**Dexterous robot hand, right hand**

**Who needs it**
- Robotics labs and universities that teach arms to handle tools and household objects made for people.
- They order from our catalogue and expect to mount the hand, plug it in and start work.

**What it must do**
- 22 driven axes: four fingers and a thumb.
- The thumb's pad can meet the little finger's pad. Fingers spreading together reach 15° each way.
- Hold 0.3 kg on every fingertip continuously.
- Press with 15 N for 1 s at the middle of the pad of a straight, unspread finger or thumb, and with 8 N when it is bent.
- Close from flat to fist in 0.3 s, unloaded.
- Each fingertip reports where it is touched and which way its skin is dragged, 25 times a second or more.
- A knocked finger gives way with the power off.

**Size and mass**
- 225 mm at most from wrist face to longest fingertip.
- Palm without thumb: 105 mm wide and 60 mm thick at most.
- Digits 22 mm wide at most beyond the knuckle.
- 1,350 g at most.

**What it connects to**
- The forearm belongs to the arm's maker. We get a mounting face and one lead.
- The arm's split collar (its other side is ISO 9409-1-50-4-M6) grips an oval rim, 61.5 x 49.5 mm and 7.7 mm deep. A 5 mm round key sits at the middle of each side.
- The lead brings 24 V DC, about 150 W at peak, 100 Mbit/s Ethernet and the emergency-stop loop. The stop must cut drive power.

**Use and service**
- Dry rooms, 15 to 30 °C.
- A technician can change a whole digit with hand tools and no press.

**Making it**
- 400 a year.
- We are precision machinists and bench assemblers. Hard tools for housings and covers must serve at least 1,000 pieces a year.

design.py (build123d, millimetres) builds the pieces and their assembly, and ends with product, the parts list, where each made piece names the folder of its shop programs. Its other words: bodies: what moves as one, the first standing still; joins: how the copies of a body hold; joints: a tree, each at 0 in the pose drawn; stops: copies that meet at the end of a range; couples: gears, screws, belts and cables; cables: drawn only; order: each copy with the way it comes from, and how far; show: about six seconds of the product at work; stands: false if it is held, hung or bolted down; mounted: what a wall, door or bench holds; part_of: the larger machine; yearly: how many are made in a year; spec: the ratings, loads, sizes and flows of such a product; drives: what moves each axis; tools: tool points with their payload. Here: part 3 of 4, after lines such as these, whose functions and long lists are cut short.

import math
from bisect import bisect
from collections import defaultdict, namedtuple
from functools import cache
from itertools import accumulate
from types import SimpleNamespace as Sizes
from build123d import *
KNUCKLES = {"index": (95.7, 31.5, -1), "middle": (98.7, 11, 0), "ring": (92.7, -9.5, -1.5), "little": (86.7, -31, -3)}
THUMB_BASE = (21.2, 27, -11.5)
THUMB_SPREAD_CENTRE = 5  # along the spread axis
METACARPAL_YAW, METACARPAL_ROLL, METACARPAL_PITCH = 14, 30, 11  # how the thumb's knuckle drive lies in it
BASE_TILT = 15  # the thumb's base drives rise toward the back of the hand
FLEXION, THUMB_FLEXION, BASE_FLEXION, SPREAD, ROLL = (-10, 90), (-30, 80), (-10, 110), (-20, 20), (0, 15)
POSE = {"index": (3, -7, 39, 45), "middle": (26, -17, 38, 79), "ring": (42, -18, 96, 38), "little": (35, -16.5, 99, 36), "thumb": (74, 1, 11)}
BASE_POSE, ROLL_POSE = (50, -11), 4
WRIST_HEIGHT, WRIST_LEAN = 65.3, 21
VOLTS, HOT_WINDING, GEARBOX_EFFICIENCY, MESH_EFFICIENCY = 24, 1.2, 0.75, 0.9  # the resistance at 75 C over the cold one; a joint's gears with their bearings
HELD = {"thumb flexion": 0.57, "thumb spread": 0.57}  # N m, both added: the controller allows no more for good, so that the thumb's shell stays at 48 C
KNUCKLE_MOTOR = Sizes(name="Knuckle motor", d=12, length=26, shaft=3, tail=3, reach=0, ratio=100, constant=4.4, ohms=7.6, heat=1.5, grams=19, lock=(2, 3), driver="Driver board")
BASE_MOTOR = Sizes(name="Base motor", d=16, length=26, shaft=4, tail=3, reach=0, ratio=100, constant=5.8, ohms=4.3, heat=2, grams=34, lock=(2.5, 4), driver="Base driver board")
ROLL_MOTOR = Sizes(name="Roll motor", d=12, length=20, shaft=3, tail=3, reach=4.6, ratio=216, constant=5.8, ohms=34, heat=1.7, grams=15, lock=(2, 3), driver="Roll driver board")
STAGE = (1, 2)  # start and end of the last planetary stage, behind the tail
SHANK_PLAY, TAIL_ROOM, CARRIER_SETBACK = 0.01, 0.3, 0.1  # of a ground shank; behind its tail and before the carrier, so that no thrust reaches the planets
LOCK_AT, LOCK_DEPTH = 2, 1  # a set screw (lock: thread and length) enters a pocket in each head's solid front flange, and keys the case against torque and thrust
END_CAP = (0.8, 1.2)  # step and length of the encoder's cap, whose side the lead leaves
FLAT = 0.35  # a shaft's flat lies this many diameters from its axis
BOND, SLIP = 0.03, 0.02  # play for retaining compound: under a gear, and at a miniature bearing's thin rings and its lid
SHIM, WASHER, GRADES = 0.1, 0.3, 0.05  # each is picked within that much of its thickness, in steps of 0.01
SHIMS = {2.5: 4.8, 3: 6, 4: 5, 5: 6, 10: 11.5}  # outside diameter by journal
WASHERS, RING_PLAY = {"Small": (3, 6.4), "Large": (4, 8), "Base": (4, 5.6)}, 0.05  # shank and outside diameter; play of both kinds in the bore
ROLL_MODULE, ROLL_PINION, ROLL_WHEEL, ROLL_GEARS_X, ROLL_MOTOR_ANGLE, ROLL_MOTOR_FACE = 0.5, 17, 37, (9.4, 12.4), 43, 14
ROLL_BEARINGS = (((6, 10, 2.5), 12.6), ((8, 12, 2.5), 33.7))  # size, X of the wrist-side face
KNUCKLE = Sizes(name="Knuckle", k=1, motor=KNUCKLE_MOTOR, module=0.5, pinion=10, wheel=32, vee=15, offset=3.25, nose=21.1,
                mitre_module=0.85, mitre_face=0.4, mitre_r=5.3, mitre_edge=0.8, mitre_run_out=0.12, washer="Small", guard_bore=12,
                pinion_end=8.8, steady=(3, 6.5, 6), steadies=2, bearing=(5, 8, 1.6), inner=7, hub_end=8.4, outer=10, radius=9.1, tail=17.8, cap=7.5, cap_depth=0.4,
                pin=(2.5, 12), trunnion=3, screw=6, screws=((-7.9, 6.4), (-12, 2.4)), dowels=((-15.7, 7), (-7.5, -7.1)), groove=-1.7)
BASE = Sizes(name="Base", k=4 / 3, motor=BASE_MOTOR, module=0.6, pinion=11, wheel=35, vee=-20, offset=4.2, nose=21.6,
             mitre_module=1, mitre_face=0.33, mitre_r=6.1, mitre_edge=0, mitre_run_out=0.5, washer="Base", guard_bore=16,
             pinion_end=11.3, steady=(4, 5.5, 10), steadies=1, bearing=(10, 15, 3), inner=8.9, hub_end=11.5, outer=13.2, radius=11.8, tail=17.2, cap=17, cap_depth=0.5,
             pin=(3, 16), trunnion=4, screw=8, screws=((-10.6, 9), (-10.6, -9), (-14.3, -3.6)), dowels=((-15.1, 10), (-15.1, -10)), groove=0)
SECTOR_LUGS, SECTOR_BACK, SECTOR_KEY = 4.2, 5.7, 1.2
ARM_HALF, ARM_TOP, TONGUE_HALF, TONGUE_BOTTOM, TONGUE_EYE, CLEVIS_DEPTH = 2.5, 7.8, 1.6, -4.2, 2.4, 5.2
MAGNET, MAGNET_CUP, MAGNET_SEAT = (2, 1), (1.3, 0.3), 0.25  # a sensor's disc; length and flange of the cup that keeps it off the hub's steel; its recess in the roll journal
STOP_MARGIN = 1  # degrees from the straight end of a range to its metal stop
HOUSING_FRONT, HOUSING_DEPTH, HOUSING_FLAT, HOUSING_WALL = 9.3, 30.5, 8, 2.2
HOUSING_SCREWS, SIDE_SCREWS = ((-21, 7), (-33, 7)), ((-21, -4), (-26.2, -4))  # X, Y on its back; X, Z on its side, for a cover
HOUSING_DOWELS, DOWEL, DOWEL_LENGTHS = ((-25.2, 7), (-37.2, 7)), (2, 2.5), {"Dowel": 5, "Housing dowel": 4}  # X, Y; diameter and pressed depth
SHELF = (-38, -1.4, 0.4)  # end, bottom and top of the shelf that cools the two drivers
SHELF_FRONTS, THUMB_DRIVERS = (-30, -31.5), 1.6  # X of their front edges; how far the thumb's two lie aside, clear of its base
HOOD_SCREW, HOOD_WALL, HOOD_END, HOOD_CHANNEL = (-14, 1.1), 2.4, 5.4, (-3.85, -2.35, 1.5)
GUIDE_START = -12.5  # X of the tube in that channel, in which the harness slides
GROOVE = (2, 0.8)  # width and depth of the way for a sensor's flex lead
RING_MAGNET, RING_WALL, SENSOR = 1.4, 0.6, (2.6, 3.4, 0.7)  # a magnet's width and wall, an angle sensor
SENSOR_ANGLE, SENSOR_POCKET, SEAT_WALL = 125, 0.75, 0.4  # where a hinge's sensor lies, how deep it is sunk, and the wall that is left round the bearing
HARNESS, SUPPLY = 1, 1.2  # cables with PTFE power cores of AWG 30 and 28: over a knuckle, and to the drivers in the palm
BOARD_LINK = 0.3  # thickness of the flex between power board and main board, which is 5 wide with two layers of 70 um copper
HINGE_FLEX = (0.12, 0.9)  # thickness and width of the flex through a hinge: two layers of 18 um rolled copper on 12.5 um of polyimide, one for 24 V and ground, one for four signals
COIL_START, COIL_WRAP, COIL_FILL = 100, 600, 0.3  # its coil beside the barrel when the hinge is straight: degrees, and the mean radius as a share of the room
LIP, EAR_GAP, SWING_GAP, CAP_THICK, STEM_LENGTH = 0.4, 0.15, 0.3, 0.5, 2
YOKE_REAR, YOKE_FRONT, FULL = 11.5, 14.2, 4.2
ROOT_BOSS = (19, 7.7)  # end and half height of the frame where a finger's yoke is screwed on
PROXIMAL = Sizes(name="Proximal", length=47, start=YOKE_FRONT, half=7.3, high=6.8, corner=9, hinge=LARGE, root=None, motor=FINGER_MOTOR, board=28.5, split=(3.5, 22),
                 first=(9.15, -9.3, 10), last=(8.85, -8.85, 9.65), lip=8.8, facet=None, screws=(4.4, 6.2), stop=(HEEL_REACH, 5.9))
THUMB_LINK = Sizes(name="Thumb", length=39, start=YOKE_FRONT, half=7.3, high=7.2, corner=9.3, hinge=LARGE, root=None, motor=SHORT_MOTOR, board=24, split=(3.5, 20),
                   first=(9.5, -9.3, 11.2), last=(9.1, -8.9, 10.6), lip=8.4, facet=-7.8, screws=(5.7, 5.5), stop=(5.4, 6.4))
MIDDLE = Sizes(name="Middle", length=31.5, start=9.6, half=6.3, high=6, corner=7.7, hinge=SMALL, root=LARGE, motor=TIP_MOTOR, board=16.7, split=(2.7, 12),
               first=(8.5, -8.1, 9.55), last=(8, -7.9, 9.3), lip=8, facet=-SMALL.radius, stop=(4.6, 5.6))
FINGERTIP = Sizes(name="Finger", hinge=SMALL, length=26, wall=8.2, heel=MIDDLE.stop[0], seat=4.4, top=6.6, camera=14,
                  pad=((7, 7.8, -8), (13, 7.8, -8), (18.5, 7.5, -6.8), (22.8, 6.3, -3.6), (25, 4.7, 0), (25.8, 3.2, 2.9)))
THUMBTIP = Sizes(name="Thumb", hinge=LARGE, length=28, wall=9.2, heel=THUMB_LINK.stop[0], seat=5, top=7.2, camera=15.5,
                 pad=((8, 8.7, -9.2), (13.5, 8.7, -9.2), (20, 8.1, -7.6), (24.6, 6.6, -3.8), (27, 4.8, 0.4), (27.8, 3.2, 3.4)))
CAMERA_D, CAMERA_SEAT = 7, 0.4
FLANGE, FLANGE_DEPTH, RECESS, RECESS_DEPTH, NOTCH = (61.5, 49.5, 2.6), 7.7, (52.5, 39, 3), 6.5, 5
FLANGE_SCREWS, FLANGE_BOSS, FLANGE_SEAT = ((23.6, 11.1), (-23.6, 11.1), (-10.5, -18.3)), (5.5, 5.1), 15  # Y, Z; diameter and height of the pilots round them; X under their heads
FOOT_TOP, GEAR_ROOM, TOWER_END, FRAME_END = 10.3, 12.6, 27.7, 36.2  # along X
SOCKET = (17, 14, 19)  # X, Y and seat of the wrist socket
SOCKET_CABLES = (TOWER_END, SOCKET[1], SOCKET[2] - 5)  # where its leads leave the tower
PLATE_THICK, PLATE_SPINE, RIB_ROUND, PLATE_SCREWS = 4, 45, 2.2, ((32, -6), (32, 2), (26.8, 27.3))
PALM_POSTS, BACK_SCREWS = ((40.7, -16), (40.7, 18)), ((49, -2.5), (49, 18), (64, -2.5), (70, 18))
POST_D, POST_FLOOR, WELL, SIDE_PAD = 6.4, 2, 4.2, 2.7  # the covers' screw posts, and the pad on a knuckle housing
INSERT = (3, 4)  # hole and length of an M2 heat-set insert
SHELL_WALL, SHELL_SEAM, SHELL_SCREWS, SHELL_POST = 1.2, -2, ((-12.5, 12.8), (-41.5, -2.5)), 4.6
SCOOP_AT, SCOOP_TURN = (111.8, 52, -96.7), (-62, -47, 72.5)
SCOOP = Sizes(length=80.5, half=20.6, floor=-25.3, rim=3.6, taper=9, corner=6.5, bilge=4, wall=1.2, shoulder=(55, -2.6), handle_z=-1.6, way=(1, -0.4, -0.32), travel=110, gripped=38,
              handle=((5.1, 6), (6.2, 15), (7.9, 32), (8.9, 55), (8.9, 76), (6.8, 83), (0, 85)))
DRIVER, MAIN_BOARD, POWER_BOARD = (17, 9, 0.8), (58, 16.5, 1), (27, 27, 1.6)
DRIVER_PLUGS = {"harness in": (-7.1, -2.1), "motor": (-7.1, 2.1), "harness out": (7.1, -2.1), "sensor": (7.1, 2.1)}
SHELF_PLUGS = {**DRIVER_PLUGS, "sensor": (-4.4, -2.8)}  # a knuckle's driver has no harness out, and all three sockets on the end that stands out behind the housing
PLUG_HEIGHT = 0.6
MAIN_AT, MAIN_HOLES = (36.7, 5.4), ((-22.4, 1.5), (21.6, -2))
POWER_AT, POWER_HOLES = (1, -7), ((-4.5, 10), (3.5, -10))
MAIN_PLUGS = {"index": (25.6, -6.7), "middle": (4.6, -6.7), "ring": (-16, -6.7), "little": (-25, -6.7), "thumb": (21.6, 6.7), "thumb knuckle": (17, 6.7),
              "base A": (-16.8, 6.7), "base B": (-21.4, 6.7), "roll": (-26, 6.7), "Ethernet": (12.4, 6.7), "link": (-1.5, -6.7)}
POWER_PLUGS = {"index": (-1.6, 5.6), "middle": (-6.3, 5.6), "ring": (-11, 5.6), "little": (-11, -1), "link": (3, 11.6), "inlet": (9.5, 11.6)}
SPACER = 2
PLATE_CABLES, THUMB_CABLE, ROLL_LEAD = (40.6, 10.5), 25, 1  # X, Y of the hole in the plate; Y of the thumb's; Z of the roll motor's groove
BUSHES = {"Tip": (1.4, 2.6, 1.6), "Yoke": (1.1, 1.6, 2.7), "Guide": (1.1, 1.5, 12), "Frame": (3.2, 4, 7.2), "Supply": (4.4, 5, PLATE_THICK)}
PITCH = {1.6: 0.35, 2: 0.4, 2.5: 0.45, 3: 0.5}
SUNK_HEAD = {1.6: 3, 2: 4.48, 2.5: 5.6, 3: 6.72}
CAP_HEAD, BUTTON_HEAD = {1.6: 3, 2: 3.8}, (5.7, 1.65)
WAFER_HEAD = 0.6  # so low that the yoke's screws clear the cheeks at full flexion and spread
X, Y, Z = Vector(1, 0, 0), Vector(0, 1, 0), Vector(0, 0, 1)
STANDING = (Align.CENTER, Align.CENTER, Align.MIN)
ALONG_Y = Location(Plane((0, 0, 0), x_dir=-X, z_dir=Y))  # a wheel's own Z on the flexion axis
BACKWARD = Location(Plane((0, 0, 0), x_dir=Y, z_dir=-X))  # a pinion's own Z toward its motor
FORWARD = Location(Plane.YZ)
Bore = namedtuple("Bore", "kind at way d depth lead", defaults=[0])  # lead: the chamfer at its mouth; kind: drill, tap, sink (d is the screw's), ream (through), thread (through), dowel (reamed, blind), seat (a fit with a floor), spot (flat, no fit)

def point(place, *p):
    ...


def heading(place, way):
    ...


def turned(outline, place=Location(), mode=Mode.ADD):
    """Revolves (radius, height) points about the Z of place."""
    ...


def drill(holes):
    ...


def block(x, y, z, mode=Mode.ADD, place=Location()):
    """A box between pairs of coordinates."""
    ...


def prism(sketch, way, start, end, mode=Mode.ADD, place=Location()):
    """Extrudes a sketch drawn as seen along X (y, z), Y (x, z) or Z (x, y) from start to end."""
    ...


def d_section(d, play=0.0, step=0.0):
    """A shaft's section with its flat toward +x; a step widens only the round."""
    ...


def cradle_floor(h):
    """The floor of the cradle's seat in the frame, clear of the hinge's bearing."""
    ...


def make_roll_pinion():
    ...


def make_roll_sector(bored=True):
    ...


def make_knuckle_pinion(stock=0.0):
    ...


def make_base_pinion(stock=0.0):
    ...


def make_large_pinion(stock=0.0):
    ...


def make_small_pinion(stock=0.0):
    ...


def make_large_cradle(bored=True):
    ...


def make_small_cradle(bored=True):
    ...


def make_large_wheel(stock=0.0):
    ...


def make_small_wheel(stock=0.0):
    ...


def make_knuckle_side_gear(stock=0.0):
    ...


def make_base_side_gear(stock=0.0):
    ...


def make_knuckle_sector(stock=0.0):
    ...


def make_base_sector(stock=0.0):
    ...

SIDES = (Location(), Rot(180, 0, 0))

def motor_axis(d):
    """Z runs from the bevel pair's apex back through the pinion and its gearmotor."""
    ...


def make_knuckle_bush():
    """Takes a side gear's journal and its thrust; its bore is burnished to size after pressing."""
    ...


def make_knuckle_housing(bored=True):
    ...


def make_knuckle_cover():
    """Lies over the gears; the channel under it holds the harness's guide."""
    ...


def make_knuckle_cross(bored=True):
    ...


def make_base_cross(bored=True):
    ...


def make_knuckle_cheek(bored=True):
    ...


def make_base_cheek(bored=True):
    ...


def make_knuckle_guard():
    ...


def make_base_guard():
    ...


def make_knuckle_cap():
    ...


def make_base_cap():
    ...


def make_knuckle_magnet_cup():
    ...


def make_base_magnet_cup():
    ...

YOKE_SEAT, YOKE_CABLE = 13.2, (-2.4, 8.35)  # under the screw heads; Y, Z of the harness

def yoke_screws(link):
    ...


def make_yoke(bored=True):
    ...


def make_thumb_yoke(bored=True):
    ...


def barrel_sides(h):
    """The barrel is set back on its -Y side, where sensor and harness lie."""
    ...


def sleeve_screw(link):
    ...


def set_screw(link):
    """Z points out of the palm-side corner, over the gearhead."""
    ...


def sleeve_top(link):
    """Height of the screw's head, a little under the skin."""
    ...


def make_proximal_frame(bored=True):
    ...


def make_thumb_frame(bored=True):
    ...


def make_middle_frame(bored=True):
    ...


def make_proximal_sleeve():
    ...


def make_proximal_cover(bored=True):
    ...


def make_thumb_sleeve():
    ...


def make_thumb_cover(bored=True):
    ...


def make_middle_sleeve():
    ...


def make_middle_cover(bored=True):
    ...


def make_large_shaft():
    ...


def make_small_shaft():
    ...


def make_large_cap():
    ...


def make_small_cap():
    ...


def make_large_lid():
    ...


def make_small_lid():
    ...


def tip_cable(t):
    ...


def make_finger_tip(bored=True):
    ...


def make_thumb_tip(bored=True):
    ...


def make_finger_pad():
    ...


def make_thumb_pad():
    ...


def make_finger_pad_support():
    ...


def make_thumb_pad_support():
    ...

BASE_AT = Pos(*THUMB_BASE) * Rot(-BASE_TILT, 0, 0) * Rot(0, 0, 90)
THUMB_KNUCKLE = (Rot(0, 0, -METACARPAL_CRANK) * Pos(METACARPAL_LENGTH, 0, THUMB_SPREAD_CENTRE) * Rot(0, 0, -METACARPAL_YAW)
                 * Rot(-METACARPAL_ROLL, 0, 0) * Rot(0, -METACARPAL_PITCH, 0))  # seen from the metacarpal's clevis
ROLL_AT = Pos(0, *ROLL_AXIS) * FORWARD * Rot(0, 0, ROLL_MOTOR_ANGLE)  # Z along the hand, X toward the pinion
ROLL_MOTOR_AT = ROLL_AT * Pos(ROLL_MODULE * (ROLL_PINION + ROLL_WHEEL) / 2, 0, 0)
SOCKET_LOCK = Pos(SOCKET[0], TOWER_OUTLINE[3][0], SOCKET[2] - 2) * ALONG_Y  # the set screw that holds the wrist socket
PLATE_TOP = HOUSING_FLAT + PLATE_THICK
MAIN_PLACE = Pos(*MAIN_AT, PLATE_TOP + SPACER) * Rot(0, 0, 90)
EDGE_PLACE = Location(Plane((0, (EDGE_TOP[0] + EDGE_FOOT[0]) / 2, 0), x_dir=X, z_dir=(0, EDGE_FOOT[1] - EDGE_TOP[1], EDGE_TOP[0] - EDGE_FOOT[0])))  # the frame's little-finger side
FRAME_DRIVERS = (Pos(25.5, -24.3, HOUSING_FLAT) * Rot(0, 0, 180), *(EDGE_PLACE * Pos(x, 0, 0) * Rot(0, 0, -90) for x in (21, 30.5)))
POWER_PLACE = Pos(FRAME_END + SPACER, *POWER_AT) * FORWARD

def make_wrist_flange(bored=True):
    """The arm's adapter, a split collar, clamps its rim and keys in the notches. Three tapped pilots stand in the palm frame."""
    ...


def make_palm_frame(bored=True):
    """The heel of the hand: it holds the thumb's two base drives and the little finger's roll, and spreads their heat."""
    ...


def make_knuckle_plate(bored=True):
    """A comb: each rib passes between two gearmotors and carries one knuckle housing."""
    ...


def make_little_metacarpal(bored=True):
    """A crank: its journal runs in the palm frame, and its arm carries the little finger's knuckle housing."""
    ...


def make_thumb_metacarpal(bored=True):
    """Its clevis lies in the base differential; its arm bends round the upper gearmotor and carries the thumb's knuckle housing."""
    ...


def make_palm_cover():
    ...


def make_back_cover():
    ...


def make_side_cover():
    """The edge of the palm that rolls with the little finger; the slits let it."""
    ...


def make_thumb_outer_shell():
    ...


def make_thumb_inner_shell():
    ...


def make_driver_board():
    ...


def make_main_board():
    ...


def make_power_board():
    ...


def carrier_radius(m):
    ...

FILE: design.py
def make_motor_shaft(m, end=STAGE[1]):
    """The output: the last carrier with its socket, or a shaft."""
    r, front = carrier_radius(m) - SLIP / 2, -m.reach or CARRIER_SETBACK
    with BuildPart() as p:
        turned([(0, front), (r - 0.15, front), (r, front + 0.15), (r, m.tail + end), (0, m.tail + end)])
        if m.reach:
            block((FLAT * m.shaft, m.shaft), (-m.shaft, m.shaft), (-m.reach, 1.15 * m.shaft - m.reach), Mode.SUBTRACT)
        else:
            prism(d_section(m.shaft, SHANK_PLAY), Z, 0, m.tail + TAIL_ROOM, Mode.SUBTRACT)
    return p.part


def make_motor_stage(m):
    """The planetary stage behind the output of a differential's gearmotor."""
    with BuildPart() as p:
        turned([(0, STAGE[0]), (carrier_radius(m), STAGE[0]), (carrier_radius(m), STAGE[1]), (0, STAGE[1])], Pos(0, 0, m.tail))
    return p.part


def make_ring(bore, d, width):
    with BuildPart() as p:
        turned([(bore / 2, 0), (d / 2, 0), (d / 2, width), (bore / 2, width)])
    return p.part


def make_bearing_ring(size, ring):
    bore, d, width = size
    inside, outside = {"inner": (0, 0.4), "needles": (0, 0.58), "outer": (0.6, 1)}[ring]
    return make_ring(bore + inside * (d - bore), bore + outside * (d - bore), width)


def make_bush(name):
    bore, hole, length = BUSHES[name]
    return make_ring(bore, hole - BOND, length)


def make_ring_magnet(h):
    return make_ring(h.bearing[0], h.bearing[0] + 2 * RING_WALL, RING_MAGNET)


def make_shim(journal):
    return make_ring(journal + RING_PLAY, SHIMS[journal], SHIM)


def make_thrust_washer(name):
    shank, d = WASHERS[name]
    return make_ring(shank + RING_PLAY, d, WASHER)


def make_pin(d, length):
    with BuildPart() as p:
        Cylinder(d / 2, length, align=STANDING)
        chamfer(p.edges().filter_by(GeomType.CIRCLE), d / 10)
    return p.part


def make_insert():
    with BuildPart() as p:
        turned([(1, 0), (1, -INSERT[1]), (INSERT[0] / 2, -INSERT[1]), (INSERT[0] / 2, 0)])
    return p.part


def make_screw(kind, d, length):
    r, tip = d / 2, 0.12 * d
    raised = lambda high: [(r, 0), (CAP_HEAD.get(d, d) / 2, 0), (CAP_HEAD.get(d, d) / 2, high), (0, high)]
    dome = [(r, 0), *((across * BUTTON_HEAD[0] / 2, up * BUTTON_HEAD[1]) for across, up in ((1, 0), (1, 0.2), (0.8, 0.65), (0.5, 1), (0, 1)))]
    head = {"cap": raised(d), "wafer": raised(WAFER_HEAD), "button": dome, "sunk": [(r, r - SUNK_HEAD[d] / 2), (SUNK_HEAD[d] / 2, 0), (0, 0)], "set": [(r, 0), (0, 0)]}[kind]
    with BuildPart() as p:
        turned([(0, -length), (r - tip, -length), (r, tip - length), *head])
        with BuildSketch(Plane.XY.offset(head[-1][1])):
            RegularPolygon({"cap": 0.4, "button": 0.33, "wafer": 0.28, "sunk": 0.3, "set": 0.22}[kind] * d, 6, major_radius=False)
        extrude(amount=-(0.3 if kind == "wafer" else 0.45) * d, mode=Mode.SUBTRACT)
    return p.part


def make_angle_sensor():
    with BuildPart() as p:
        Box(*SENSOR[:2], 0.25, align=STANDING)
        Box(2, 2, SENSOR[2], align=STANDING)
    return p.part


def make_camera():
    with BuildPart() as p:
        Cylinder(CAMERA_D / 2, 0.9, align=STANDING)
        Box(3.6, 3.6, 2.2, align=STANDING)
        Cylinder(1.5, 3.6, align=STANDING)
        with PolarLocations(2.7, 4):
            Box(0.6, 1, 1.4, align=STANDING)
    return p.part


def make_wrist_socket():
    with BuildPart() as p:
        turned([(0, -3.5), (3.7, -3.5), (3.99, -3.2), (3.99, 0), (5, 0), (5, 5.6), (4.6, 6), (3.5, 6), (3.5, 1), (0, 1)])
        with Locations((0, 0, 1)), PolarLocations(2.3, 12, 15):
            Cylinder(0.25, 3.5, align=STANDING)
        block((3, 3.6), (-0.5, 0.5), (1, 5.5))  # key
        drill([Bore("spot", (0, 4, -2), -Y, 2.05, LOCK_DEPTH)])
    return p.part


def make_scoop():
    s = SCOOP
    with BuildPart() as p:
        for wall, mode in ((0, Mode.ADD), (s.wall, Mode.SUBTRACT)):
            with BuildPart(mode=mode) as bowl:
                with BuildSketch(Plane.XY.offset(s.floor + wall)), Locations((s.length + 4.4, 0)):
                    RectangleRounded(2 * (s.length - wall), 2 * (s.half - wall), s.corner - wall)
                extrude(amount=s.rim - s.floor + 1, taper=-s.taper)
                fillet(bowl.edges().group_by(Axis.Z)[0], s.bilge - wall)
        with BuildSketch(mode=Mode.PRIVATE) as side:
            with BuildLine():
                lip = Spline(s.shoulder, (s.length, s.floor + s.bilge + 0.5), tangents=((1, -0.06), (0.5, -1)))
                Polyline(lip @ 1, (s.length, s.floor - 1), (-5, s.floor - 1), (-5, s.rim + 0.3), lip @ 0)
            make_face()
        prism(side.sketch, Y, -40, 40, Mode.INTERSECT)
        with BuildSketch(Plane.XY.offset(s.handle_z)):
            with BuildLine():
                grip = Spline(*[(-x, r) for r, x in s.handle], tangents=((-1, 0), (0, -1)))
                Polyline(grip @ 1, (1.3, 0), (1.3, s.handle[0][0] - 0.1), grip @ 0)
            make_face()
        revolve(axis=Axis((0, 0, s.handle_z), X))
    return p.part


# ---------------------------------------------------------------- the hand, put together
PLACES, STANDARD = defaultdict(list), {}  # each piece's copies; each standard part's entry
BODIES, JOINS, JOINTS, STOPS, COUPLES, DRIVES, CABLES, TOOLS = defaultdict(list, palm=[]), [], [], [], [], [], [], []
POLYIMIDE = "#c8862a plastic"
DRAWN = {}
HAND = Pos(0, 0, WRIST_HEIGHT) * Rot(0, -WRIST_LEAN, 0) * Location(Plane((0, 0, 0), x_dir=Y, z_dir=X))


def put(piece, body, place, on=None, by=None):
    PLACES[piece].append(place)
    name = f"{piece}-{len(PLACES[piece])}"
    BODIES[body].append(name)
    if on:
        JOINS.append([name, on, by])
    return name


def place_of(copy):
    piece, _, number = copy.rpartition("-")
    return PLACES[piece][int(number) - 1]


def step(copies, place, way=Z, travel=30):
    return {"put": [copies] if isinstance(copies, str) else list(copies), "from": heading(place, way), "travel": travel}


def drop(*copies, way=Z, travel=30):
    """Copies that come in along their own axis."""
    return step(copies, place_of(copies[0]), way, travel)


def group(name, steps, place, way, travel=60):
    return [{"group": name, "steps": steps}, step("@" + name, place, way, travel)]


def screw(kind, d, length, body, place):
    piece = f"{kind.capitalize()} screw M{d}x{length}"
    if d > 1.6:
        STANDARD[piece] = {"bought": f"{dict(cap='ISO4762', button='ISO7380', sunk='ISO10642', set='ISO4026')[kind]} M{d}x{length}"}
    else:
        STANDARD[piece] = {"bought": f"{dict(sunk='countersunk', wafer='wafer-head')[kind]} micro screw M{d} x {length}, A2", "material": "stainless steel 304", "finish": "stainless steel",
                           "threads": [{"male": True, "d": d, "pitch": PITCH[d], "from": [0, 0, -0.7 * (kind == "sunk")], "to": [0, 0, -length]}]}
    return put(piece, body, place)


def bearing(size, place, housing, shaft):
    """Both rings; housing and shaft are each a body and its copy."""
    rings = []
    for ring, (body, mate) in (("outer", housing), ("inner", shaft)):
        piece = f"Bearing {size[0]}x{size[1]} {ring}"
        STANDARD[piece] = {"bought": "miniature ball bearing {} x {} x {}".format(*size), "material": "bearing steel 100Cr6", "finish": "steel"}
        rings.append(put(piece, body, place, mate, "glue"))
    return rings


def steady(d, place, body, housing, turning):
    """A bearing of a differential's pinion, whose hardened shank is its inner race."""
    if d is BASE:
        STANDARD["Pinion bush"] = {"bought": "wrapped plain bearing bush {} x {} x {}, steel, bronze and PTFE".format(*d.steady), "material": "steel", "finish": "steel"}
        return [put("Pinion bush", body, place, housing, "press")]
    entry = {"bought": "drawn cup needle bearing HK0306, {} x {} x {}".format(*d.steady), "material": "bearing steel 100Cr6", "finish": "steel", "grams": 0.5}
    STANDARD["Needle bearing cup"] = STANDARD["Needle bearing cage"] = entry
    return [put("Needle bearing cup", body, place, housing, "press"), put("Needle bearing cage", turning, place)]


def shim(journal, body, place):
    STANDARD[f"Shim {journal}"] = {"bought": f"shim ring {journal} x {SHIMS[journal]} x {SHIM}, hard strip, in steps of 0.01", "material": "stainless spring steel 301", "finish": "steel"}
    return put(f"Shim {journal}", body, place)


def thrust_washer(name, body, place):
    STANDARD[name + " thrust washer"] = {"bought": "bronze thrust washer {} x {} x {}, in steps of 0.01".format(*WASHERS[name], WASHER), "material": "phosphor bronze", "finish": "bronze"}
    return put(name + " thrust washer", body, place)


def magnet(body, place, on):
    STANDARD["Magnet 2"] = {"bought": "MAGNET {}x{}".format(*MAGNET)}  # ordered magnetised across its diameter
    return put("Magnet 2", body, place, on, "glue")


def dowel(piece, body, place, on):
    """It stands out of the face at that place."""
    STANDARD[piece] = {"bought": f"ISO2338 {DOWEL[0]}x{DOWEL_LENGTHS[piece]}"}
    return put(piece, body, place * Pos(0, 0, -DOWEL[1]), on, "press")


def joint(name, on, place, axis, limits=None, angle=0, at=(0, 0, 0)):
    JOINTS.append({"name": name, "type": "hinge", "on": on, "moves": name, "at": point(place, *at), "axis": heading(place, axis)})
    if limits:
        JOINTS[-1]["range"], DRAWN[name] = [limits[0] - angle, limits[1] - angle], angle
    return name


def back_stop(name, straight, *between):
    STOPS.append({"joint": name, "at": straight - STOP_MARGIN - DRAWN[name], "between": list(between)})


def rated_current(m):
    return math.sqrt(m.heat / (m.ohms * HOT_WINDING))


def drive(name, motor, m, gearing, peak, speed, **more):
    """gearing: the joint's torque for each of one gearmotor's; in a differential two add up. The shunt of the motor's driver sets the peak."""
    rated = rated_current(m) * m.constant / 1000 * m.ratio * GEARBOX_EFFICIENCY * gearing * MESH_EFFICIENCY
    DRIVES.append({"joint": name, "by": motor[:2], "rated": round(min(rated, HELD.get(name, rated)), 2), "peak": peak, "speed": round(math.degrees(speed)), "brake": False, **more})


def bush(name, body, place, on):
    STANDARD[name + " bush"] = {"bought": "slit nylon cable bush {} x {} x {}".format(*BUSHES[name]), "material": "PA6", "finish": "black plastic"}
    return put(name + " bush", body, place, on, "glue")


def plug(body, board_place, sizes, at, *lead_in):
    """The end of a lead: its keyed plug in a board's socket, reached by points that count from the plug."""
    return body, board_place * Pos(*at, sizes[2] + PLUG_HEIGHT), *lead_in, (0, 0, 0)


def on_driver(body, driver, socket, *lead_in):
    sockets = SHELF_PLUGS if driver.startswith(KNUCKLE_MOTOR.driver) else DRIVER_PLUGS
    return plug(body, place_of(driver), DRIVER, sockets[socket], *lead_in)


def leaving(run):
    """The same end, as the start of a lead."""
    return *run[:2], *run[:1:-1]


def coil_plane(h):
    """Clear of the flex's own tail, which lies flat on the barrel's side."""
    return barrel_sides(h)[0] - HINGE_FLEX[0] - 0.06 - HINGE_FLEX[1] / 2


def coil(h, angle):
    """In the gap beside a barrel the flex stands on edge, wound like a clock spring: its inner end is bonded to the barrel, its outer end to the next link's fork.
    It opens a little as the hinge bends, keeps its length, and never bends the other way."""
    inner, room, wrap = h.bearing[1] / 2 - 0.4, h.ear_r - h.bearing[1] / 2 + 0.3, COIL_WRAP - angle
    fill, count = ((inner + COIL_FILL * room) * COIL_WRAP / wrap - inner) / room, math.ceil(wrap / 25)
    return [point(Rot(0, -COIL_START - wrap * k / count, 0), inner + room * (k / count) ** (1 / fill - 1), coil_plane(h), 0) for k in range(count + 1)]


def cable(d, *runs, finish="black rubber"):
    """Each run is a body, a place and points seen from that place."""
    CABLES.append({"d": d, "finish": finish, "through": [[body, point(place, *p)] for body, place, *points in runs for p in points]})


def flex(*runs):
    cable(0.2, *runs, finish=POLYIMIDE)


def gearmotor(m, name, body, place, turn, lock_way, stage=None):
    """Case and output, the output on a joint of its own, and the set screw that keys the case from lock_way."""
    joint(name, stage or body, place, Z)
    entry = {"bought": f"brushless motor {m.d} x {m.length}, {VOLTS} V {VOLTS * rated_current(m):.1f} W, {m.ohms} ohm, with planetary gearbox {m.ratio}:1 and encoder", "material": "steel", "finish": "steel"}
    STANDARD[m.name], STANDARD[m.name + " shaft"] = {**entry, "grams": m.grams}, {**entry, "grams": round(0.006 * m.shaft ** 2 * (m.reach + 6), 2)}
    case = Location(Plane(place.position, x_dir=lock_way, z_dir=heading(place, Z)))
    parts = [put(m.name, body, case), put(m.name + " shaft", name, place * Rot(0, 0, turn))]
    if stage:
        STANDARD[m.name + " stage"] = {**entry, "grams": 0.2}
        parts.append(put(m.name + " stage", stage, place))
    return parts, screw("set", *m.lock, body, case * Pos(m.d / 2 - LOCK_DEPTH + m.lock[1], 0, LOCK_AT) * FORWARD)


def fit_tip(t, body, at):
    housing = put(f"{t.name} tip", body, at)
    camera = put("Camera", body, at * Pos(t.camera, 0, t.seat + CAMERA_SEAT) * Rot(180, 0, 0), housing, "glue")
    support = put(f"{t.name} pad support", body, at, housing, "glue")
    pad = put(f"{t.name} pad", body, at, support, "overmould")
    TOOLS.append({"on": pad, "at": point(at, t.pad[2][0], 0, t.pad[2][2]), "payload_kg": 0.3})
    y, z = tip_cable(t)
    liner = bush("Tip", body, at * Pos(t.wall - 0.05, y, z) * BACKWARD, housing)
    return Sizes(frame=housing, steps=[{"put": [housing]}, drop(camera)], later=[drop(liner, way=-Z), *group(body + " pad", [{"put": [support]}, step(pad, at, -Z)], at, -Z, 6)],
                 harness=[(t.hinge.radius - 0.3, y - 0.6, z - 1), (t.hinge.radius + 0.4, y - 0.15, z - 0.2), (t.wall + 0.1, y + 0.2, z), (t.camera - 2.7, -2.6, t.seat - 0.9)])


def fit_link(link, body, at, name, angle, next_link):
    """A link with the drive of the hinge at its end; next_link(body, place) fits what that hinge moves.
    A digit is built from its root outward: each link is joined on with its back open, its leads are plugged in, and only then does its cover go on."""
    h = link.hinge
    hub, ratio = at * Pos(link.length, 0, 0), h.wheel / h.pinion
    out = hub * Rot(0, angle, 0)
    axle, near = out * ALONG_Y, barrel_sides(h)[0]
    frame = put(f"{link.name} frame", body, at)
    joint(name, body, hub, Y, (0, h.travel), angle)
    child = next_link(name, out)
    back_stop(name, 0, child.frame, frame)

    motor, lock = gearmotor(link.motor, name + " motor", body, hub * BACKWARD * Pos(0, 0, h.motor_face), -angle * ratio, heading(at * set_screw(link), Z))
    pinion = put(f"{h.name} pinion", name + " motor", hub * BACKWARD * Rot(0, 0, -angle * ratio))
    washer = thrust_washer(h.name, body, hub * BACKWARD * Pos(0, 0, h.motor_face - WASHER))
    cradle_copy = put(f"{h.name} cradle", body, hub * BACKWARD, frame, "glue")
    # The mesh is tried dry to pick shim and washer. Then the lid is bonded, and compound is wicked into both inner rings from outside, with the wheel held against its shim
    shaft = put(f"{h.name} shaft", name, axle, child.frame, "press")
    wheel = put(f"{h.name} wheel", name, axle, shaft, "press")
    spacer = shim(h.bearing[0], name, axle * Pos(0, 0, h.seats[1] - SHIM))
    lid = put(f"{h.name} lid", body, hub * ALONG_Y * Pos(0, 0, h.seats[1]), frame, "glue")
    rings = [bearing(h.bearing, hub * ALONG_Y * Pos(0, 0, y), (body, seat), (name, wheel)) for y, seat in ((near + LIP, frame), (h.seats[1], lid))]
    caps = [put(f"{h.name} cap", name, axle * side * Pos(0, 0, h.ear_out), shaft, "glue") for side in SIDES]
    ring = put(f"{h.name} ring magnet", name, axle * Pos(0, 0, near + LIP - RING_MAGNET), wheel, "glue")
    sensor_at = Rot(0, -SENSOR_ANGLE, 0) * Pos(cradle_floor(h) + SENSOR[0] / 2 + 0.05, near + SENSOR_POCKET, 0) * Rot(90, 0, 0)
    sensor = put("Angle sensor", body, hub * sensor_at, frame, "glue")
    driver = put(link.motor.driver, body, at * Pos(link.board, 0, link.high), frame, "glue")
    shell, cover = (put(f"{link.name} {half}", body, at, frame, "snap") for half in ("sleeve", "cover"))
    keeper = screw("sunk", 1.6, 5, body, at * Pos(sleeve_screw(link), 0, sleeve_top(link)))
    COUPLES.append({"follows": name + " motor", "drive": name, "ratio": -ratio, "between": [pinion, wheel]})
    drive(name, motor, link.motor, ratio, h.peak, h.speed)

    top, edge = link.high + DRIVER[2], link.board + DRIVER[0] / 2 - link.length
    down = [(edge + 0.3, -3.1, top + 0.3), (-2, -3.1, h.radius + 0.1), (-0.3, near + 0.6, h.radius + 0.1), (0, near - 0.07, h.radius - 0.7), (0, near - 0.07, h.bearing[1] / 2 + 0.3)]
    cable(HINGE_FLEX[0], on_driver(body, driver, "harness out"), (body, hub, *down, *coil(h, angle)), (name, out, *child.harness), finish=POLYIMIDE)
    x, y, z = point(sensor_at, SENSOR[0] / 2 + 0.1, 0, 0.15)
    across = [(edge - 0.3, side, top + 0.9) for side in (-2.2, 1.6)] if link is THUMB_LINK else [(edge + 0.2, -2.2, top + 0.5), (edge + 0.1, 1.6, top + 0.3)]  # behind the cover's screw
    flex((body, hub, (x, y, z), (x - 0.6, y, h.radius + 0.2), (edge + 0.3, -3.4, top + 0.7), *across), on_driver(body, driver, "sensor"))
    tail, cap_r = link.length - h.motor_face - link.motor.length, link.motor.d / 2 - END_CAP[0]
    way_up = link.root.radius + 0.5 if link.root else link.start + 0.7
    flex((body, at, (tail + END_CAP[1] / 2, 0, cap_r + 0.1), (way_up, 0, cap_r + 0.5), (way_up, 0, top + 0.3)), on_driver(body, driver, "motor"))

    steps = [{"put": [frame]}, drop(*rings[0]), *[drop(c, travel=50) for c in (cradle_copy, pinion, washer)], drop(*motor, travel=60), drop(lock), drop(wheel), drop(spacer),
             *group(name + " lid", [{"put": [lid]}, drop(*rings[1], way=-Z)], hub, Y), drop(ring, way=-Z), drop(sensor), drop(driver), drop(shell, way=-Z)]
    later = [*group(name + " link", child.steps, out, X), drop(shaft), *[drop(c) for c in caps], *child.later, drop(cover), drop(keeper)]
    start, side = link.board + DRIVER_PLUGS["harness in"][0], DRIVER_PLUGS["harness in"][1]
    if link.root:
        beside = [(link.root.radius + 0.55, coil_plane(link.root), z) for z in (3.5, link.high + 0.1)] + [(link.root.radius + 1, -4.4, top + 0.4)]
    else:
        beside = [(ROOT_BOSS[0], *YOKE_CABLE)] if link is PROXIMAL else [(link.start + 1.2, YOKE_CABLE[0], top + PLUG_HEIGHT)]
    return Sizes(frame=frame, steps=steps, later=later, harness=[*beside, (start, side, top + PLUG_HEIGHT)])


def fit_differential(d, name, body, at, housing, pose, limits, zero, peak, speed, digit):
    """Flexion and spread; digit(body, place) fits the yoke and all beyond it. Flexion counts from zero degrees off the housing's X."""
    bend, spread, ratio = pose[0] + zero, pose[1], d.wheel / d.pinion
    carrier = at * Rot(0, bend, 0)
    out = carrier * Rot(0, 0, spread)
    flexion = joint(name + " flexion", body, at, Y, limits, pose[0])
    spreading = joint(name + " spread", flexion, carrier, Z, SPREAD, spread, (0, 0, THUMB_SPREAD_CENTRE * (d is BASE)))
    child = digit(spreading, out)
    back_stop(flexion, limits[0], child.frame, housing)
    centre = put(f"{d.name} cross", flexion, carrier)
    output = put(f"{d.name} sector", spreading, out, child.frame, "glue")
    packing = shim(d.pin[0], spreading, out * Pos(0, 0, SECTOR_BACK * d.k - SHIM))
    STANDARD[f"{d.name} pin"] = {"bought": "hardened dowel pin {} x {}, ground to h5".format(*d.pin), "material": "bearing steel 100Cr6", "finish": "steel"}
    pin = put(f"{d.name} pin", spreading, out * Pos(0, 0, TONGUE_BOTTOM * d.k), child.frame, "press")
    pinions, drives, cheeks = [], [], []
    for letter, sign, side, axis, other in zip("AB", (1, -1), SIDES, (flexion, spreading), (spreading, flexion)):
        here, turn = at * side, sign * bend - spread
        line, axle, spin = here * motor_axis(d), here * ALONG_Y, -(turn + d.vee) * ratio
        gear_body, motor_body = joint(f"{name} gear {letter}", flexion, here, Y), f"{name} motor {letter}"
        # A motor turns by a share of the flexion plus a share of the spread; the joint of its inner stage carries the first share
        share = joint(f"{name} cage {letter}", body, line * Pos(0, 0, d.nose + d.motor.tail), Z)
        motor, lock = gearmotor(d.motor, motor_body, body, line * Pos(0, 0, d.nose), spin, heading(line, Y) if d is KNUCKLE else heading(at, -Y), share)
        steadies = [steady(d, line * Pos(0, 0, d.pinion_end + WASHER + k * d.steady[2]), body, housing, motor_body) for k in range(d.steadies)]
        pinion = put(f"{d.name} pinion", motor_body, line * Rot(0, 0, spin))
        washer = thrust_washer(d.washer, body, line * Pos(0, 0, d.pinion_end))
        gear = put(f"{d.name} side gear", gear_body, axle * Rot(0, 0, turn))
        plate, seat = put(f"{d.name} cheek", body, here), axle * Pos(0, 0, d.inner)
        rings = [put("Knuckle bush", body, seat, plate, "press")] if d is KNUCKLE else bearing(d.bearing, seat, (body, plate), (gear_body, gear))
        spacer, shield = shim(d.bearing[0], gear_body, seat * Pos(0, 0, -SHIM)), put(f"{d.name} guard", body, axle, plate, "glue")
        cup = put(f"{d.name} magnet cup", gear_body, axle * Pos(0, 0, d.hub_end), gear, "glue")
        disc = magnet(gear_body, place_of(cup) * Pos(0, 0, MAGNET_CUP[1] - MAGNET[1]), cup)
        cap = put(f"{d.name} cap", body, axle * Pos(0, 0, d.outer - d.cap_depth), plate, "glue")
        sensor = put("Angle sensor", body, place_of(cap) * Rot(180, 0, 0), cap, "glue")
        pegs = [dowel("Dowel", body, here * Pos(x, d.inner, z) * ALONG_Y, housing) for x, z in d.dowels]
        screws = [screw("sunk", 2, d.screw, body, here * Pos(x, d.outer, z) * ALONG_Y) for x, z in d.screws]
        COUPLES.append({"follows": gear_body, "drive": spreading, "ratio": -1, "between": [gear, output]})
        COUPLES.append({"follows": motor_body, "drive": gear_body, "ratio": -ratio, "between": [pinion, gear]})
        COUPLES.append({"follows": share, "drive": flexion, "ratio": -sign * ratio, "between": [pinion, gear]})
        drive(axis, motor, d.motor, 2 * ratio, peak, speed, **{"with": other})
        pinions += [*(drop(*parts, travel=80) for parts in steadies), *(drop(c, way=-Z, travel=40) for c in (washer, pinion))]
        drives.append([drop(*motor, travel=80), drop(lock)])
        cheeks.append([drop(*pegs), *group(gear_body, [{"put": [plate]}, drop(*rings, way=-Z), *(drop(c, way=-Z) for c in (spacer, gear, shield)), drop(cup), drop(disc),
                                                       *group(gear_body + " cap", [{"put": [cap]}, drop(sensor)], here, Y)], here, Y, 12), drop(*screws, travel=12)])
    core = [*child.steps, *group(name + " sector", [{"put": [output]}, drop(packing)], out, -X, 30), step(centre, out, -X), drop(pin)]  # pinned on the bench, where both eyes can be backed up
    return Sizes(pinions=pinions, drives=drives, steps=[*cheeks[1], *group(name + " core", core, at, Y), *cheeks[0]], child=child, out=out, spreading=spreading)


def fit_digit(name, body, at, feed, supply):
    """The steps that build a knuckle housing with its drives and its whole digit; feed is the way of the digit's harness, supply that of the knuckle drivers' lead."""
    thumb, pose, d = name == "thumb", POSE[name], KNUCKLE

    def links(root, place):
        yoke_copy = put("Thumb yoke" if thumb else "Yoke", root, place)
        if thumb:
            first = fit_link(THUMB_LINK, root, place, "thumb end joint", pose[2], lambda b, p: fit_tip(THUMBTIP, b, p))
        else:
            last = lambda b, p: fit_link(MIDDLE, b, p, name + " end joint", pose[3], lambda c, q: fit_tip(FINGERTIP, c, q))
            first = fit_link(PROXIMAL, root, place, name + " middle joint", pose[2], last)
        screws = [screw("wafer", 1.6, 4, root, place * Pos(YOKE_SEAT, y, z) * BACKWARD) for y, z in yoke_screws(THUMB_LINK if thumb else PROXIMAL)]
        liner = bush("Yoke", root, place * Pos(YOKE_FRONT, *YOKE_CABLE) * BACKWARD, yoke_copy)
        return Sizes(frame=yoke_copy, harness=first.harness,
                     steps=[*first.steps, *group(name + " yoke", [{"put": [yoke_copy]}, drop(liner, way=-Z)], place, -X), drop(*screws), *first.later])

    housing = put("Knuckle housing", body, at)
    unit = fit_differential(d, name, body, at, housing, pose, THUMB_FLEXION if thumb else FLEXION, METACARPAL_PITCH * thumb, 1.9, 16, links)
    steps = [{"put": [housing]}, drop(*[dowel("Housing dowel", body, at * Pos(x, y, HOUSING_FLAT), housing) for x, y in HOUSING_DOWELS]), *unit.pinions, *unit.steps]
    plugs, aside = [], THUMB_DRIVERS * thumb
    for side, sign, front in zip(SIDES, (1, -1), SHELF_FRONTS):
        driver = put(d.motor.driver, body, at * Pos(front - DRIVER[0] / 2, sign * (DRIVER[1] / 2 + 0.1) + aside, SHELF[2]), housing, "glue")
        steps.append(step(driver, at, -X))
        plugs.insert(len(plugs) * (name in ("ring", "little")), driver)
        end, lead, rear = d.nose + d.motor.length, d.outer - GROOVE[1] + 0.15, front - DRIVER[0]
        round_edge = [(rear + 1.4, lead + aside, z) for z in (-0.5, 1.5)] * (sign > 0)
        flex((body, at * side * motor_axis(d), (0, END_CAP[0] - d.motor.d / 2 - 0.1, end - END_CAP[1] / 2)), (body, at, *round_edge), on_driver(body, driver, "motor"))
        climb = [(-39.6, lead, d.groove), (-40.6, lead + aside, 0), (-41.2, lead + aside, 1.6), (-42, 7.5 + aside, 2.6), (-42.6, 3.5 + aside, 2.4)] if sign > 0 else [(-31.6, -lead, -d.groove), (-42, -lead, 2)]
        flex((body, at * side, (-1.4, d.outer - d.cap_depth - 0.2, -0.8), (-4, lead, d.groove + 0.4), (-8, lead, d.groove), (-d.tail, lead, d.groove)), (body, at, *climb), on_driver(body, driver, "sensor"))
    cable(SUPPLY, *supply, on_driver(body, plugs[0], "harness in", (0, 7.4, 0.9) if name == "little" else (-2, 0, 0.1)), (body, at, (-44.5, aside - 2.1, 3)), on_driver(body, plugs[1], "harness in"))  # one lead with a plug for each driver
    steps += [*unit.drives[0], *unit.drives[1]]  # the gearmotors slide in after sensors and supply are plugged in from above
    # The harness slides in a guide, and then drops in beside the yoke's arm: it stays inside the cheeks' outline, and the sector's lug keeps it off the teeth
    y, z = sum(HOOD_CHANNEL[:2]) / 2, d.radius + HOOD_CHANNEL[2] / 2
    guide = bush("Guide", body, at * Pos(GUIDE_START, y, z) * FORWARD, housing)
    steps.append(step(guide, at))
    if not thumb:
        steps += [drop(put("Knuckle cover", body, at)), drop(screw("sunk", 1.6, 5, body, at * Pos(*HOOD_SCREW, d.radius + HOOD_WALL)))]
    cable(HARNESS, *feed, (body, at, (GUIDE_START - 0.5, y, z), (GUIDE_START + BUSHES["Guide"][2] + 0.5, y, z)),
          (unit.spreading, unit.out, (5 - (pose[0] + METACARPAL_PITCH * thumb) / 12, y, ARM_TOP + 0.3), (YOKE_REAR - 3, y, ARM_TOP + 0.4), (YOKE_REAR - 0.5, *YOKE_CABLE), (YOKE_FRONT, *YOKE_CABLE), *unit.child.harness))
    return steps


def onto_rib(name, steps, at, way):
    """A whole digit comes in from that way, and then rises onto its two dowels."""
    return [{"group": name, "steps": steps}, {"put": ["@" + name], "path": [heading(at, (DOWEL[1] - DOWEL_LENGTHS["Housing dowel"] - 0.1) * Z), heading(at, 60 * way)]}]


def housing_screws(body, at, extra=0):
    return [screw("sunk", 2.5, 10 if extra else 8, body, at * Pos(x, y, PLATE_TOP + extra)) for x, y in HOUSING_SCREWS]


def side_screws(body, at):
    return [screw("sunk", 2, 6, body, at * Pos(x, -KNUCKLE.outer - SIDE_PAD, z) * Rot(90, 0, 0)) for x, z in SIDE_SCREWS]


def insert(body, place, on):
    STANDARD["Insert"] = {"bought": "INSERT M2x4"}
    return put("Insert", body, place, on, "press")  # knurled, and melted in with a hot tip


def on_main(name, *lead_in):
    return leaving(plug("palm", HAND * MAIN_PLACE, MAIN_BOARD, MAIN_PLUGS[name], *lead_in))


def on_power(name, *lead_in):
    return leaving(plug("palm", HAND * POWER_PLACE, POWER_BOARD, POWER_PLUGS[name], *lead_in))

def fit_thumb(body, at):
    """Only the bare metacarpal is pinned to the base. The palm cover passes it, and the digit is screwed on afterwards, so no cover lies behind a press fit."""
    knuckle = at * THUMB_KNUCKLE
    frame = put("Thumb metacarpal", body, at)

    def through_base(socket, s, d):
        """From the main board down through the frame, and along one side of the metacarpal's arm, rising clear of the guard; the loop beside the tower is its slack."""
        x, y, z = THUMB_BASE[0] - 0.7 * s, s * (ARM_HALF * BASE.k + d / 2), ARM_TOP * BASE.k - SUPPLY / 2
        return [on_main(socket, (0, 2.4, 0.2)),
                ("palm", HAND, (24.5, 22.6 + s, 16.2), (20, 22.2 + s, 16.6), (17.6, 22.2 + s, 15.4), (17.6, 22.8 + s, 12.6), (x - 0.6, THUMB_CABLE + 0.3 * s, 10.6), (x, THUMB_CABLE, 8.2), (x, THUMB_CABLE, 0.1),
                 (x - s, THUMB_BASE[1], -0.5)), (body, at, (-3.6, 0.9 * y, z), (-1.5, y, z), (7, y, z + SUPPLY))]

    digit = fit_digit("thumb", body, knuckle, [*through_base("thumb", 1, HARNESS), (body, knuckle, (-53.6, -1.5, 12.7), (-49, 2, 12.6), (-44, 4.3, 12.6), (-20, 5.7, 12.6), (-17.2, 4, 12.5), (-16.4, -1.4, 10.4))],
                      [*through_base("thumb knuckle", -1, SUPPLY), (body, at, (11.5, -4, 9), (13.8, -4, 6), (14.6, -4, 2.6))])
    outer, inner = put("Thumb outer shell", body, knuckle), put("Thumb inner shell", body, knuckle)
    nuts = [insert(body, knuckle * Pos(x, SHELL_SEAM, z) * Rot(90, 0, 0), outer) for x, z in SHELL_SCREWS]
    screws = [screw("cap", 2, 6, body, knuckle * Pos(x, SHELL_SEAM - POST_FLOOR, z) * Rot(90, 0, 0)) for x, z in SHELL_SCREWS]
    # The shells' screws wait in their wells, and are driven with the thumb spread away from the palm
    steps = [*digit, step(inner, knuckle, -Y), drop(*side_screws(body, knuckle)), drop(*screws)]
    return Sizes(frame=frame, steps=[{"put": [frame]}],
                 later=[*onto_rib("thumb", steps, knuckle, X), drop(*housing_screws(body, knuckle)), *group("thumb shell", [{"put": [outer]}, drop(*nuts)], knuckle, Y)])


def palm_cables(drivers):
    (x, y, seat), (hole_x, hole_y), inlet = SOCKET, PLATE_CABLES, point(POWER_PLACE, *POWER_PLUGS["inlet"], POWER_BOARD[2] + PLUG_HEIGHT)
    for s, colour in ((0.65, "red"), (-0.65, "black")):  # 24 V from the socket to the power board
        cable(1.2, ("palm", HAND, (x + 2, y + s, seat - 4.1), (x + 5, y + s, 13.4), (TOWER_END, y + s, 12.75), (hole_x - 1.9, hole_y + s, 12.75), (hole_x - 0.6, hole_y + s, 11), (hole_x - 0.2, hole_y + s, 7), inlet + 2 * s * Y),
              finish=colour + " rubber")
    cable(1.2, ("palm", HAND, (x + 3, y, seat - 4.1), (TOWER_END, y, 15.6)), on_main("Ethernet"), finish="blue rubber")
    cable(HARNESS, ("palm", HAND, (x + 2, y - 1.4, seat - 4), (TOWER_END, y - 1.6, 13.9), (28.3, y - 2, 12.8), (hole_x - 1.2, hole_y - 1.6, 12.7), (hole_x + 0.2, hole_y - 1.6, 10.5), (hole_x + 0.3, hole_y - 1.6, 7), inlet + (0, -1.5, 0.8)),
          finish="yellow rubber")  # stop loop
    cable(BOARD_LINK, on_power("link"), ("palm", HAND, *[(PLATE_SPINE + out, MAIN_AT[1] + MAIN_PLUGS["link"][0], z) for out, z in ((-3.6, 6.4), (-0.4, 6.9), (0.7, 8), (0.7, 14.6), (-0.2, 15.6))]),
          plug("palm", HAND * MAIN_PLACE, MAIN_BOARD, MAIN_PLUGS["link"]), finish=POLYIMIDE)
    # Each of the three drivers on the frame has its own lead from the main board, and its motor's and its joint sensor's
    first, second, third = drivers
    edge = lambda x, y: point(EDGE_PLACE, x, y, DRIVER[2] + 1.7)
    cable(SUPPLY, on_main("base A", (0, 2.4, 0.2)), ("palm", HAND, (26.5, -16, 14), (27, -20.5, 12)), on_driver("palm", first, "harness in", (1, 0, 1)))
    cable(SUPPLY, on_main("base B", (0, 2.4, 0.2)), ("palm", HAND, (25, -22, 13.5), (23.5, -29, 10.6)), on_driver("palm", second, "harness in", (-2, 0, 0.2)))
    cable(SUPPLY, on_main("roll", (-3.6, 0, 0.1)), ("palm", HAND, (32, -29, 11.5)), on_driver("palm", third, "harness in", (-2, 0, 0.2)))
    upper, lower = [point(BASE_AT * side * motor_axis(BASE), 0, 0, BASE.nose + BASE_MOTOR.length + 0.1) for side in SIDES]
    flex(("palm", HAND, upper, (18, -15, 15), (23, -23, 11)), on_driver("palm", first, "motor", (1.5, 0, 0.8)))
    flex(("palm", HAND, lower, (25, -25, -17), (25, -31, -15.5), (23, -33.6, -9), edge(19.5, 4)), on_driver("palm", second, "motor"))
    groove = lambda z: [(35.7, -20.5, ROLL_LEAD + z), (35.7, -30, ROLL_LEAD + z), edge(35.4, ROLL_LEAD + z)]
    flex(("palm", HAND, (34.1, -18, ROLL_LEAD), *groove(-0.6), edge(29.5, 4.5)), on_driver("palm", third, "motor"))
    flex(("palm", HAND, (7.85, -27.7, -9), (8, -29.6, -7), (10.5, -31.4, -4), (12.4, -32, -3), edge(17, -2), edge(30, -4)), on_driver("palm", third, "sensor"))
    lead, turn = BASE.outer - GROOVE[1] + 0.15, -BASE.tail - 1
    for s, driver, onward, last in ((1, first, [(turn + 0.7, lead + 0.2, 0), (turn, lead - 1.5, 0), (turn, lead - 5, 0)], [edge(26, 9.6), (20.5, -28.5, 10.3)]), (-1, second, [(-14, -lead - 2.8, 0)], [edge(21, -4)])):
        flex(("palm", HAND * BASE_AT, *[(x, s * lead, 0) for x in (-1.4, -5, -9, -11.5)], *onward, (turn, THUMB_BASE[0] - FRAME_END - 0.3, 0)),
             ("palm", HAND, (FRAME_END + 0.3, -12, -2), *groove(0.3 + 0.3 * s), *last), on_driver("palm", driver, "sensor"))


def fit_hand():
    frame = put("Palm frame", "palm", HAND)
    order = [{"put": [frame]}]

    # The thumb's base
    base = fit_differential(BASE, "thumb base", "palm", HAND * BASE_AT, frame, BASE_POSE, BASE_FLEXION, -BASE_TILT, 3.3, 12, fit_thumb)
    order += [*base.pinions, *base.steps]

    # The little finger's roll
    ratio, axis = ROLL_WHEEL / ROLL_PINION, HAND * ROLL_AT
    roll = joint("little roll", "palm", axis, Z, ROLL, ROLL_POSE, (0, 0, FRAME_END))
    rolled = axis * Rot(0, 0, ROLL_POSE) * ROLL_AT.inverse()
    crank = put("Little metacarpal", roll, rolled)
    rings = [bearing(size, axis * Pos(0, 0, x), ("palm", frame), (roll, crank)) for size, x in ROLL_BEARINGS]
    wheel = put("Roll sector", roll, rolled * ROLL_AT * Pos(0, 0, ROLL_GEARS_X[0]), crank, "glue")
    spin = ROLL_POSE * ratio
    motor, lock = gearmotor(ROLL_MOTOR, "roll motor", "palm", HAND * ROLL_MOTOR_AT * Pos(0, 0, ROLL_MOTOR_FACE), -spin, heading(HAND, Z))
    pinion = put("Roll pinion", "roll motor", HAND * ROLL_MOTOR_AT * Pos(0, 0, ROLL_GEARS_X[0]) * Rot(0, 0, -spin), motor[1], "glue")
    COUPLES.append({"follows": "roll motor", "drive": roll, "ratio": -ratio, "between": [pinion, wheel]})
    drive(roll, motor, ROLL_MOTOR, ratio, 0.53, 8)

    # Wrist, and the base's gearmotors, which slide out again to free its screws
    flange = put("Wrist flange", "palm", HAND)
    sensor = put("Angle sensor", "palm", axis * Pos(0, 0, FLANGE_DEPTH), flange, "glue")
    order += [drop(*motor), drop(lock), drop(pinion, way=-Z), drop(*rings[0], way=-Z), drop(*rings[1]),
              *group("wrist", [{"put": [flange]}, drop(sensor)], HAND, -X), drop(*[screw("button", 3, 6, "palm", HAND * Pos(FLANGE_SEAT, y, z) * FORWARD) for y, z in FLANGE_SCREWS], travel=40),
              *base.drives[0], *base.drives[1]]
    order += [step(wheel, axis, -X), *group("crank", [{"put": [crank]}, drop(magnet(roll, axis * Pos(0, 0, ROLL_GEARS_X[0] + MAGNET_SEAT - MAGNET[1]), crank), way=-Z)], HAND, X),
              drop(put("Wrist socket", "palm", HAND * Pos(*SOCKET))), drop(screw("set", 2, 3, "palm", HAND * SOCKET_LOCK)), drop(bush("Supply", "palm", HAND * Pos(*SOCKET_CABLES) * BACKWARD, frame), way=-Z)]

    def fit_board(piece, sizes, place, holes):
        spacers = [put("Spacer", "palm", HAND * place * Pos(x, y, -SPACER)) for x, y in holes]
        return [drop(*spacers), drop(put(piece, "palm", HAND * place)), drop(*[screw("cap", 2, 6, "palm", HAND * place * Pos(x, y, sizes[2])) for x, y in holes])]

    # Boards, knuckle plate and fingers
    plate = put("Knuckle plate", "palm", HAND)
    drivers = [put(m.driver, "palm", HAND * place, frame, "glue") for m, place in zip((BASE_MOTOR, BASE_MOTOR, ROLL_MOTOR), FRAME_DRIVERS)]
    order += [*fit_board("Power board", POWER_BOARD, POWER_PLACE, POWER_HOLES), *map(drop, drivers), drop(plate),
              drop(bush("Supply", "palm", HAND * Pos(*PLATE_CABLES, HOUSING_FLAT), plate), bush("Frame", "palm", HAND * Pos(THUMB_BASE[0], THUMB_CABLE, HOUSING_FLAT - BUSHES["Frame"][2]), frame)),
              drop(*[screw("sunk", 3, 8, "palm", HAND * Pos(x, y, PLATE_TOP)) for x, y in PLATE_SCREWS])]
    for name, at in KNUCKLES.items():
        body, place = (roll, rolled * Pos(*at)) if name == "little" else ("palm", HAND * Pos(*at))
        bows = [(-39, 4, 17.2), (-36.5, -7.5, 16.6)] if name == "little" else [(-45.5, 0.5, 18.2), (-43, -4, 18.4), (-40.5, -9.5, 16.6), (-38, -4, 17.1), (-35.5, 2.6, 16), (-33, -3, 16.2), (-30.5, -8.5, 16)]
        feed = [on_main(name, (0, -2.4, 0.2)), (body, place, *bows, (-27.5, -3, 16.5), (-24.5, 1.5, 14.9), (-17.7, -1.6, 13.9), (-15.5, -3.1, 11))]  # the bows give the 12 mm that the knuckle draws
        below = [(43, -12, -6), (45, -14.5, -4), (45, -19, -3.5), (44, -20.3, -1.2)] if name == "little" else [(42.5, 12.5, 1), (45.2, 16.5, 0.8)] if name == "index" else []  # round the palm cover's posts
        digit = fit_digit(name, body, place, feed, [on_power(name, (0, 0.5, 1.8)), ("palm", HAND, *below)])
        order += [*onto_rib(name, digit, place, {"index": X, "little": -Y}.get(name, -Z)), drop(*housing_screws(body, place, 0 if name == "little" else -at[2]))]
    palm_cables(drivers)

    # Covers and thumb
    palm = put("Palm cover", "palm", HAND)
    nuts = [insert("palm", HAND * Pos(x, y, HOUSING_FLAT), palm) for x, y in PALM_POSTS]
    order += [{"group": "palm cover", "steps": [{"put": [palm]}, drop(*nuts)]}, {"put": ["@palm cover"], "path": [heading(HAND, -35 * Z), heading(HAND, -90 * X)]}]
    order += [drop(*[screw("sunk", 2, 8, "palm", HAND * Pos(x, y, PLATE_TOP)) for x, y in PALM_POSTS]), *base.child.later, *fit_board("Main board", MAIN_BOARD, MAIN_PLACE, MAIN_HOLES),
              step(put("Side cover", roll, rolled), rolled, -Y), drop(*side_screws(roll, rolled * Pos(*KNUCKLES["little"]))),
              drop(put("Back cover", "palm", HAND)), drop(*[screw("cap", 2, 5, "palm", HAND * Pos(x, y, PLATE_TOP + POST_FLOOR)) for x, y in BACK_SCREWS])]

    scoop, away = HAND * Pos(*SCOOP_AT) * Rot(*SCOOP_TURN), Vector(SCOOP.way).normalized()
    JOINTS.append({"name": "scoop", "type": "slide", "on": "palm", "moves": "scoop", "at": scoop.position, "axis": heading(scoop, away), "range": [0, SCOOP.travel], "loose": True})
    return [*order, step(put("Scoop", "scoop", scoop), scoop, away, SCOOP.travel)]


ORDER = fit_hand()


def copies(piece, shape):
    return [place * shape for place in PLACES[piece]]


if __name__ == "__main__":
    assembly = Compound(children=[
        *copies("Palm frame", make_palm_frame()),  # Palm frame
        *copies("Thumb metacarpal", make_thumb_metacarpal()),  # Thumb metacarpal
        *copies("Knuckle housing", make_knuckle_housing()),  # Knuckle housing
        *copies("Yoke", make_yoke()),  # Yoke
        *copies("Thumb yoke", make_thumb_yoke()),  # Thumb yoke
        *copies("Thumb frame", make_thumb_frame()),  # Thumb frame
        *copies("Thumb tip", make_thumb_tip()),  # Thumb tip
        *copies("Thumb pad support", make_thumb_pad_support()),  # Thumb pad support
        *copies("Thumb pad", make_thumb_pad()),  # Thumb pad
        *copies("Large pinion", make_large_pinion()),  # Large pinion
        *copies("Large cradle", make_large_cradle()),  # Large cradle
        *copies("Large shaft", make_large_shaft()),  # Large shaft
        *copies("Large wheel", make_large_wheel()),  # Large wheel
        *copies("Large lid", make_large_lid()),  # Large lid
        *copies("Large cap", make_large_cap()),  # Large cap
        *copies("Driver board", make_driver_board()),  # Driver board
        *copies("Base driver board", make_driver_board()),  # Base driver board
        *copies("Link driver board", make_driver_board()),  # Link driver board
        *copies("Roll driver board", make_driver_board()),  # Roll driver board
        *copies("Tip driver board", make_driver_board()),  # Tip driver board
        *copies("Thumb sleeve", make_thumb_sleeve()),  # Thumb sleeve
        *copies("Thumb cover", make_thumb_cover()),  # Thumb cover
        *copies("Knuckle cross", make_knuckle_cross()),  # Knuckle cross
        *copies("Knuckle sector", make_knuckle_sector()),  # Knuckle sector
        *copies("Knuckle pinion", make_knuckle_pinion()),  # Knuckle pinion
        *copies("Knuckle side gear", make_knuckle_side_gear()),  # Knuckle side gear
        *copies("Knuckle cheek", make_knuckle_cheek()),  # Knuckle cheek
        *copies("Knuckle guard", make_knuckle_guard()),  # Knuckle guard
        *copies("Knuckle bush", make_knuckle_bush()),  # Knuckle bush
        *copies("Knuckle magnet cup", make_knuckle_magnet_cup()),  # Knuckle magnet cup
        *copies("Knuckle cap", make_knuckle_cap()),  # Knuckle cap
        *copies("Thumb outer shell", make_thumb_outer_shell()),  # Thumb outer shell
        *copies("Thumb inner shell", make_thumb_inner_shell()),  # Thumb inner shell
        *copies("Base cross", make_base_cross()),  # Base cross
        *copies("Base sector", make_base_sector()),  # Base sector
        *copies("Base pinion", make_base_pinion()),  # Base pinion
        *copies("Base side gear", make_base_side_gear()),  # Base side gear
        *copies("Base cheek", make_base_cheek()),  # Base cheek
        *copies("Base guard", make_base_guard()),  # Base guard
        *copies("Base magnet cup", make_base_magnet_cup()),  # Base magnet cup
        *copies("Base cap", make_base_cap()),  # Base cap
        *copies("Little metacarpal", make_little_metacarpal()),  # Little metacarpal
        *copies("Roll sector", make_roll_sector()),  # Roll sector
        *copies("Roll pinion", make_roll_pinion()),  # Roll pinion
        *copies("Wrist flange", make_wrist_flange()),  # Wrist flange
        *copies("Knuckle plate", make_knuckle_plate()),  # Knuckle plate
        *copies("Power board", make_power_board()),  # Power board
        *copies("Proximal frame", make_proximal_frame()),  # Proximal frame
        *copies("Middle frame", make_middle_frame()),  # Middle frame
        *copies("Finger tip", make_finger_tip()),  # Finger tip
        *copies("Finger pad support", make_finger_pad_support()),  # Finger pad support
        *copies("Finger pad", make_finger_pad()),  # Finger pad
        *copies("Small pinion", make_small_pinion()),  # Small pinion
        *copies("Small cradle", make_small_cradle()),  # Small cradle
        *copies("Small shaft", make_small_shaft()),  # Small shaft
        *copies("Small wheel", make_small_wheel()),  # Small wheel
        *copies("Small lid", make_small_lid()),  # Small lid
        *copies("Small cap", make_small_cap()),  # Small cap
        *copies("Middle sleeve", make_middle_sleeve()),  # Middle sleeve
        *copies("Middle cover", make_middle_cover()),  # Middle cover
        *copies("Proximal sleeve", make_proximal_sleeve()),  # Proximal sleeve
        *copies("Proximal cover", make_proximal_cover()),  # Proximal cover
        *copies("Knuckle cover", make_knuckle_cover()),  # Knuckle cover
        *copies("Palm cover", make_palm_cover()),  # Palm cover
        *copies("Side cover", make_side_cover()),  # Side cover
        *copies("Main board", make_main_board()),  # Main board
        *copies("Back cover", make_back_cover()),  # Back cover
        *copies("Angle sensor", make_angle_sensor()),  # Angle sensor
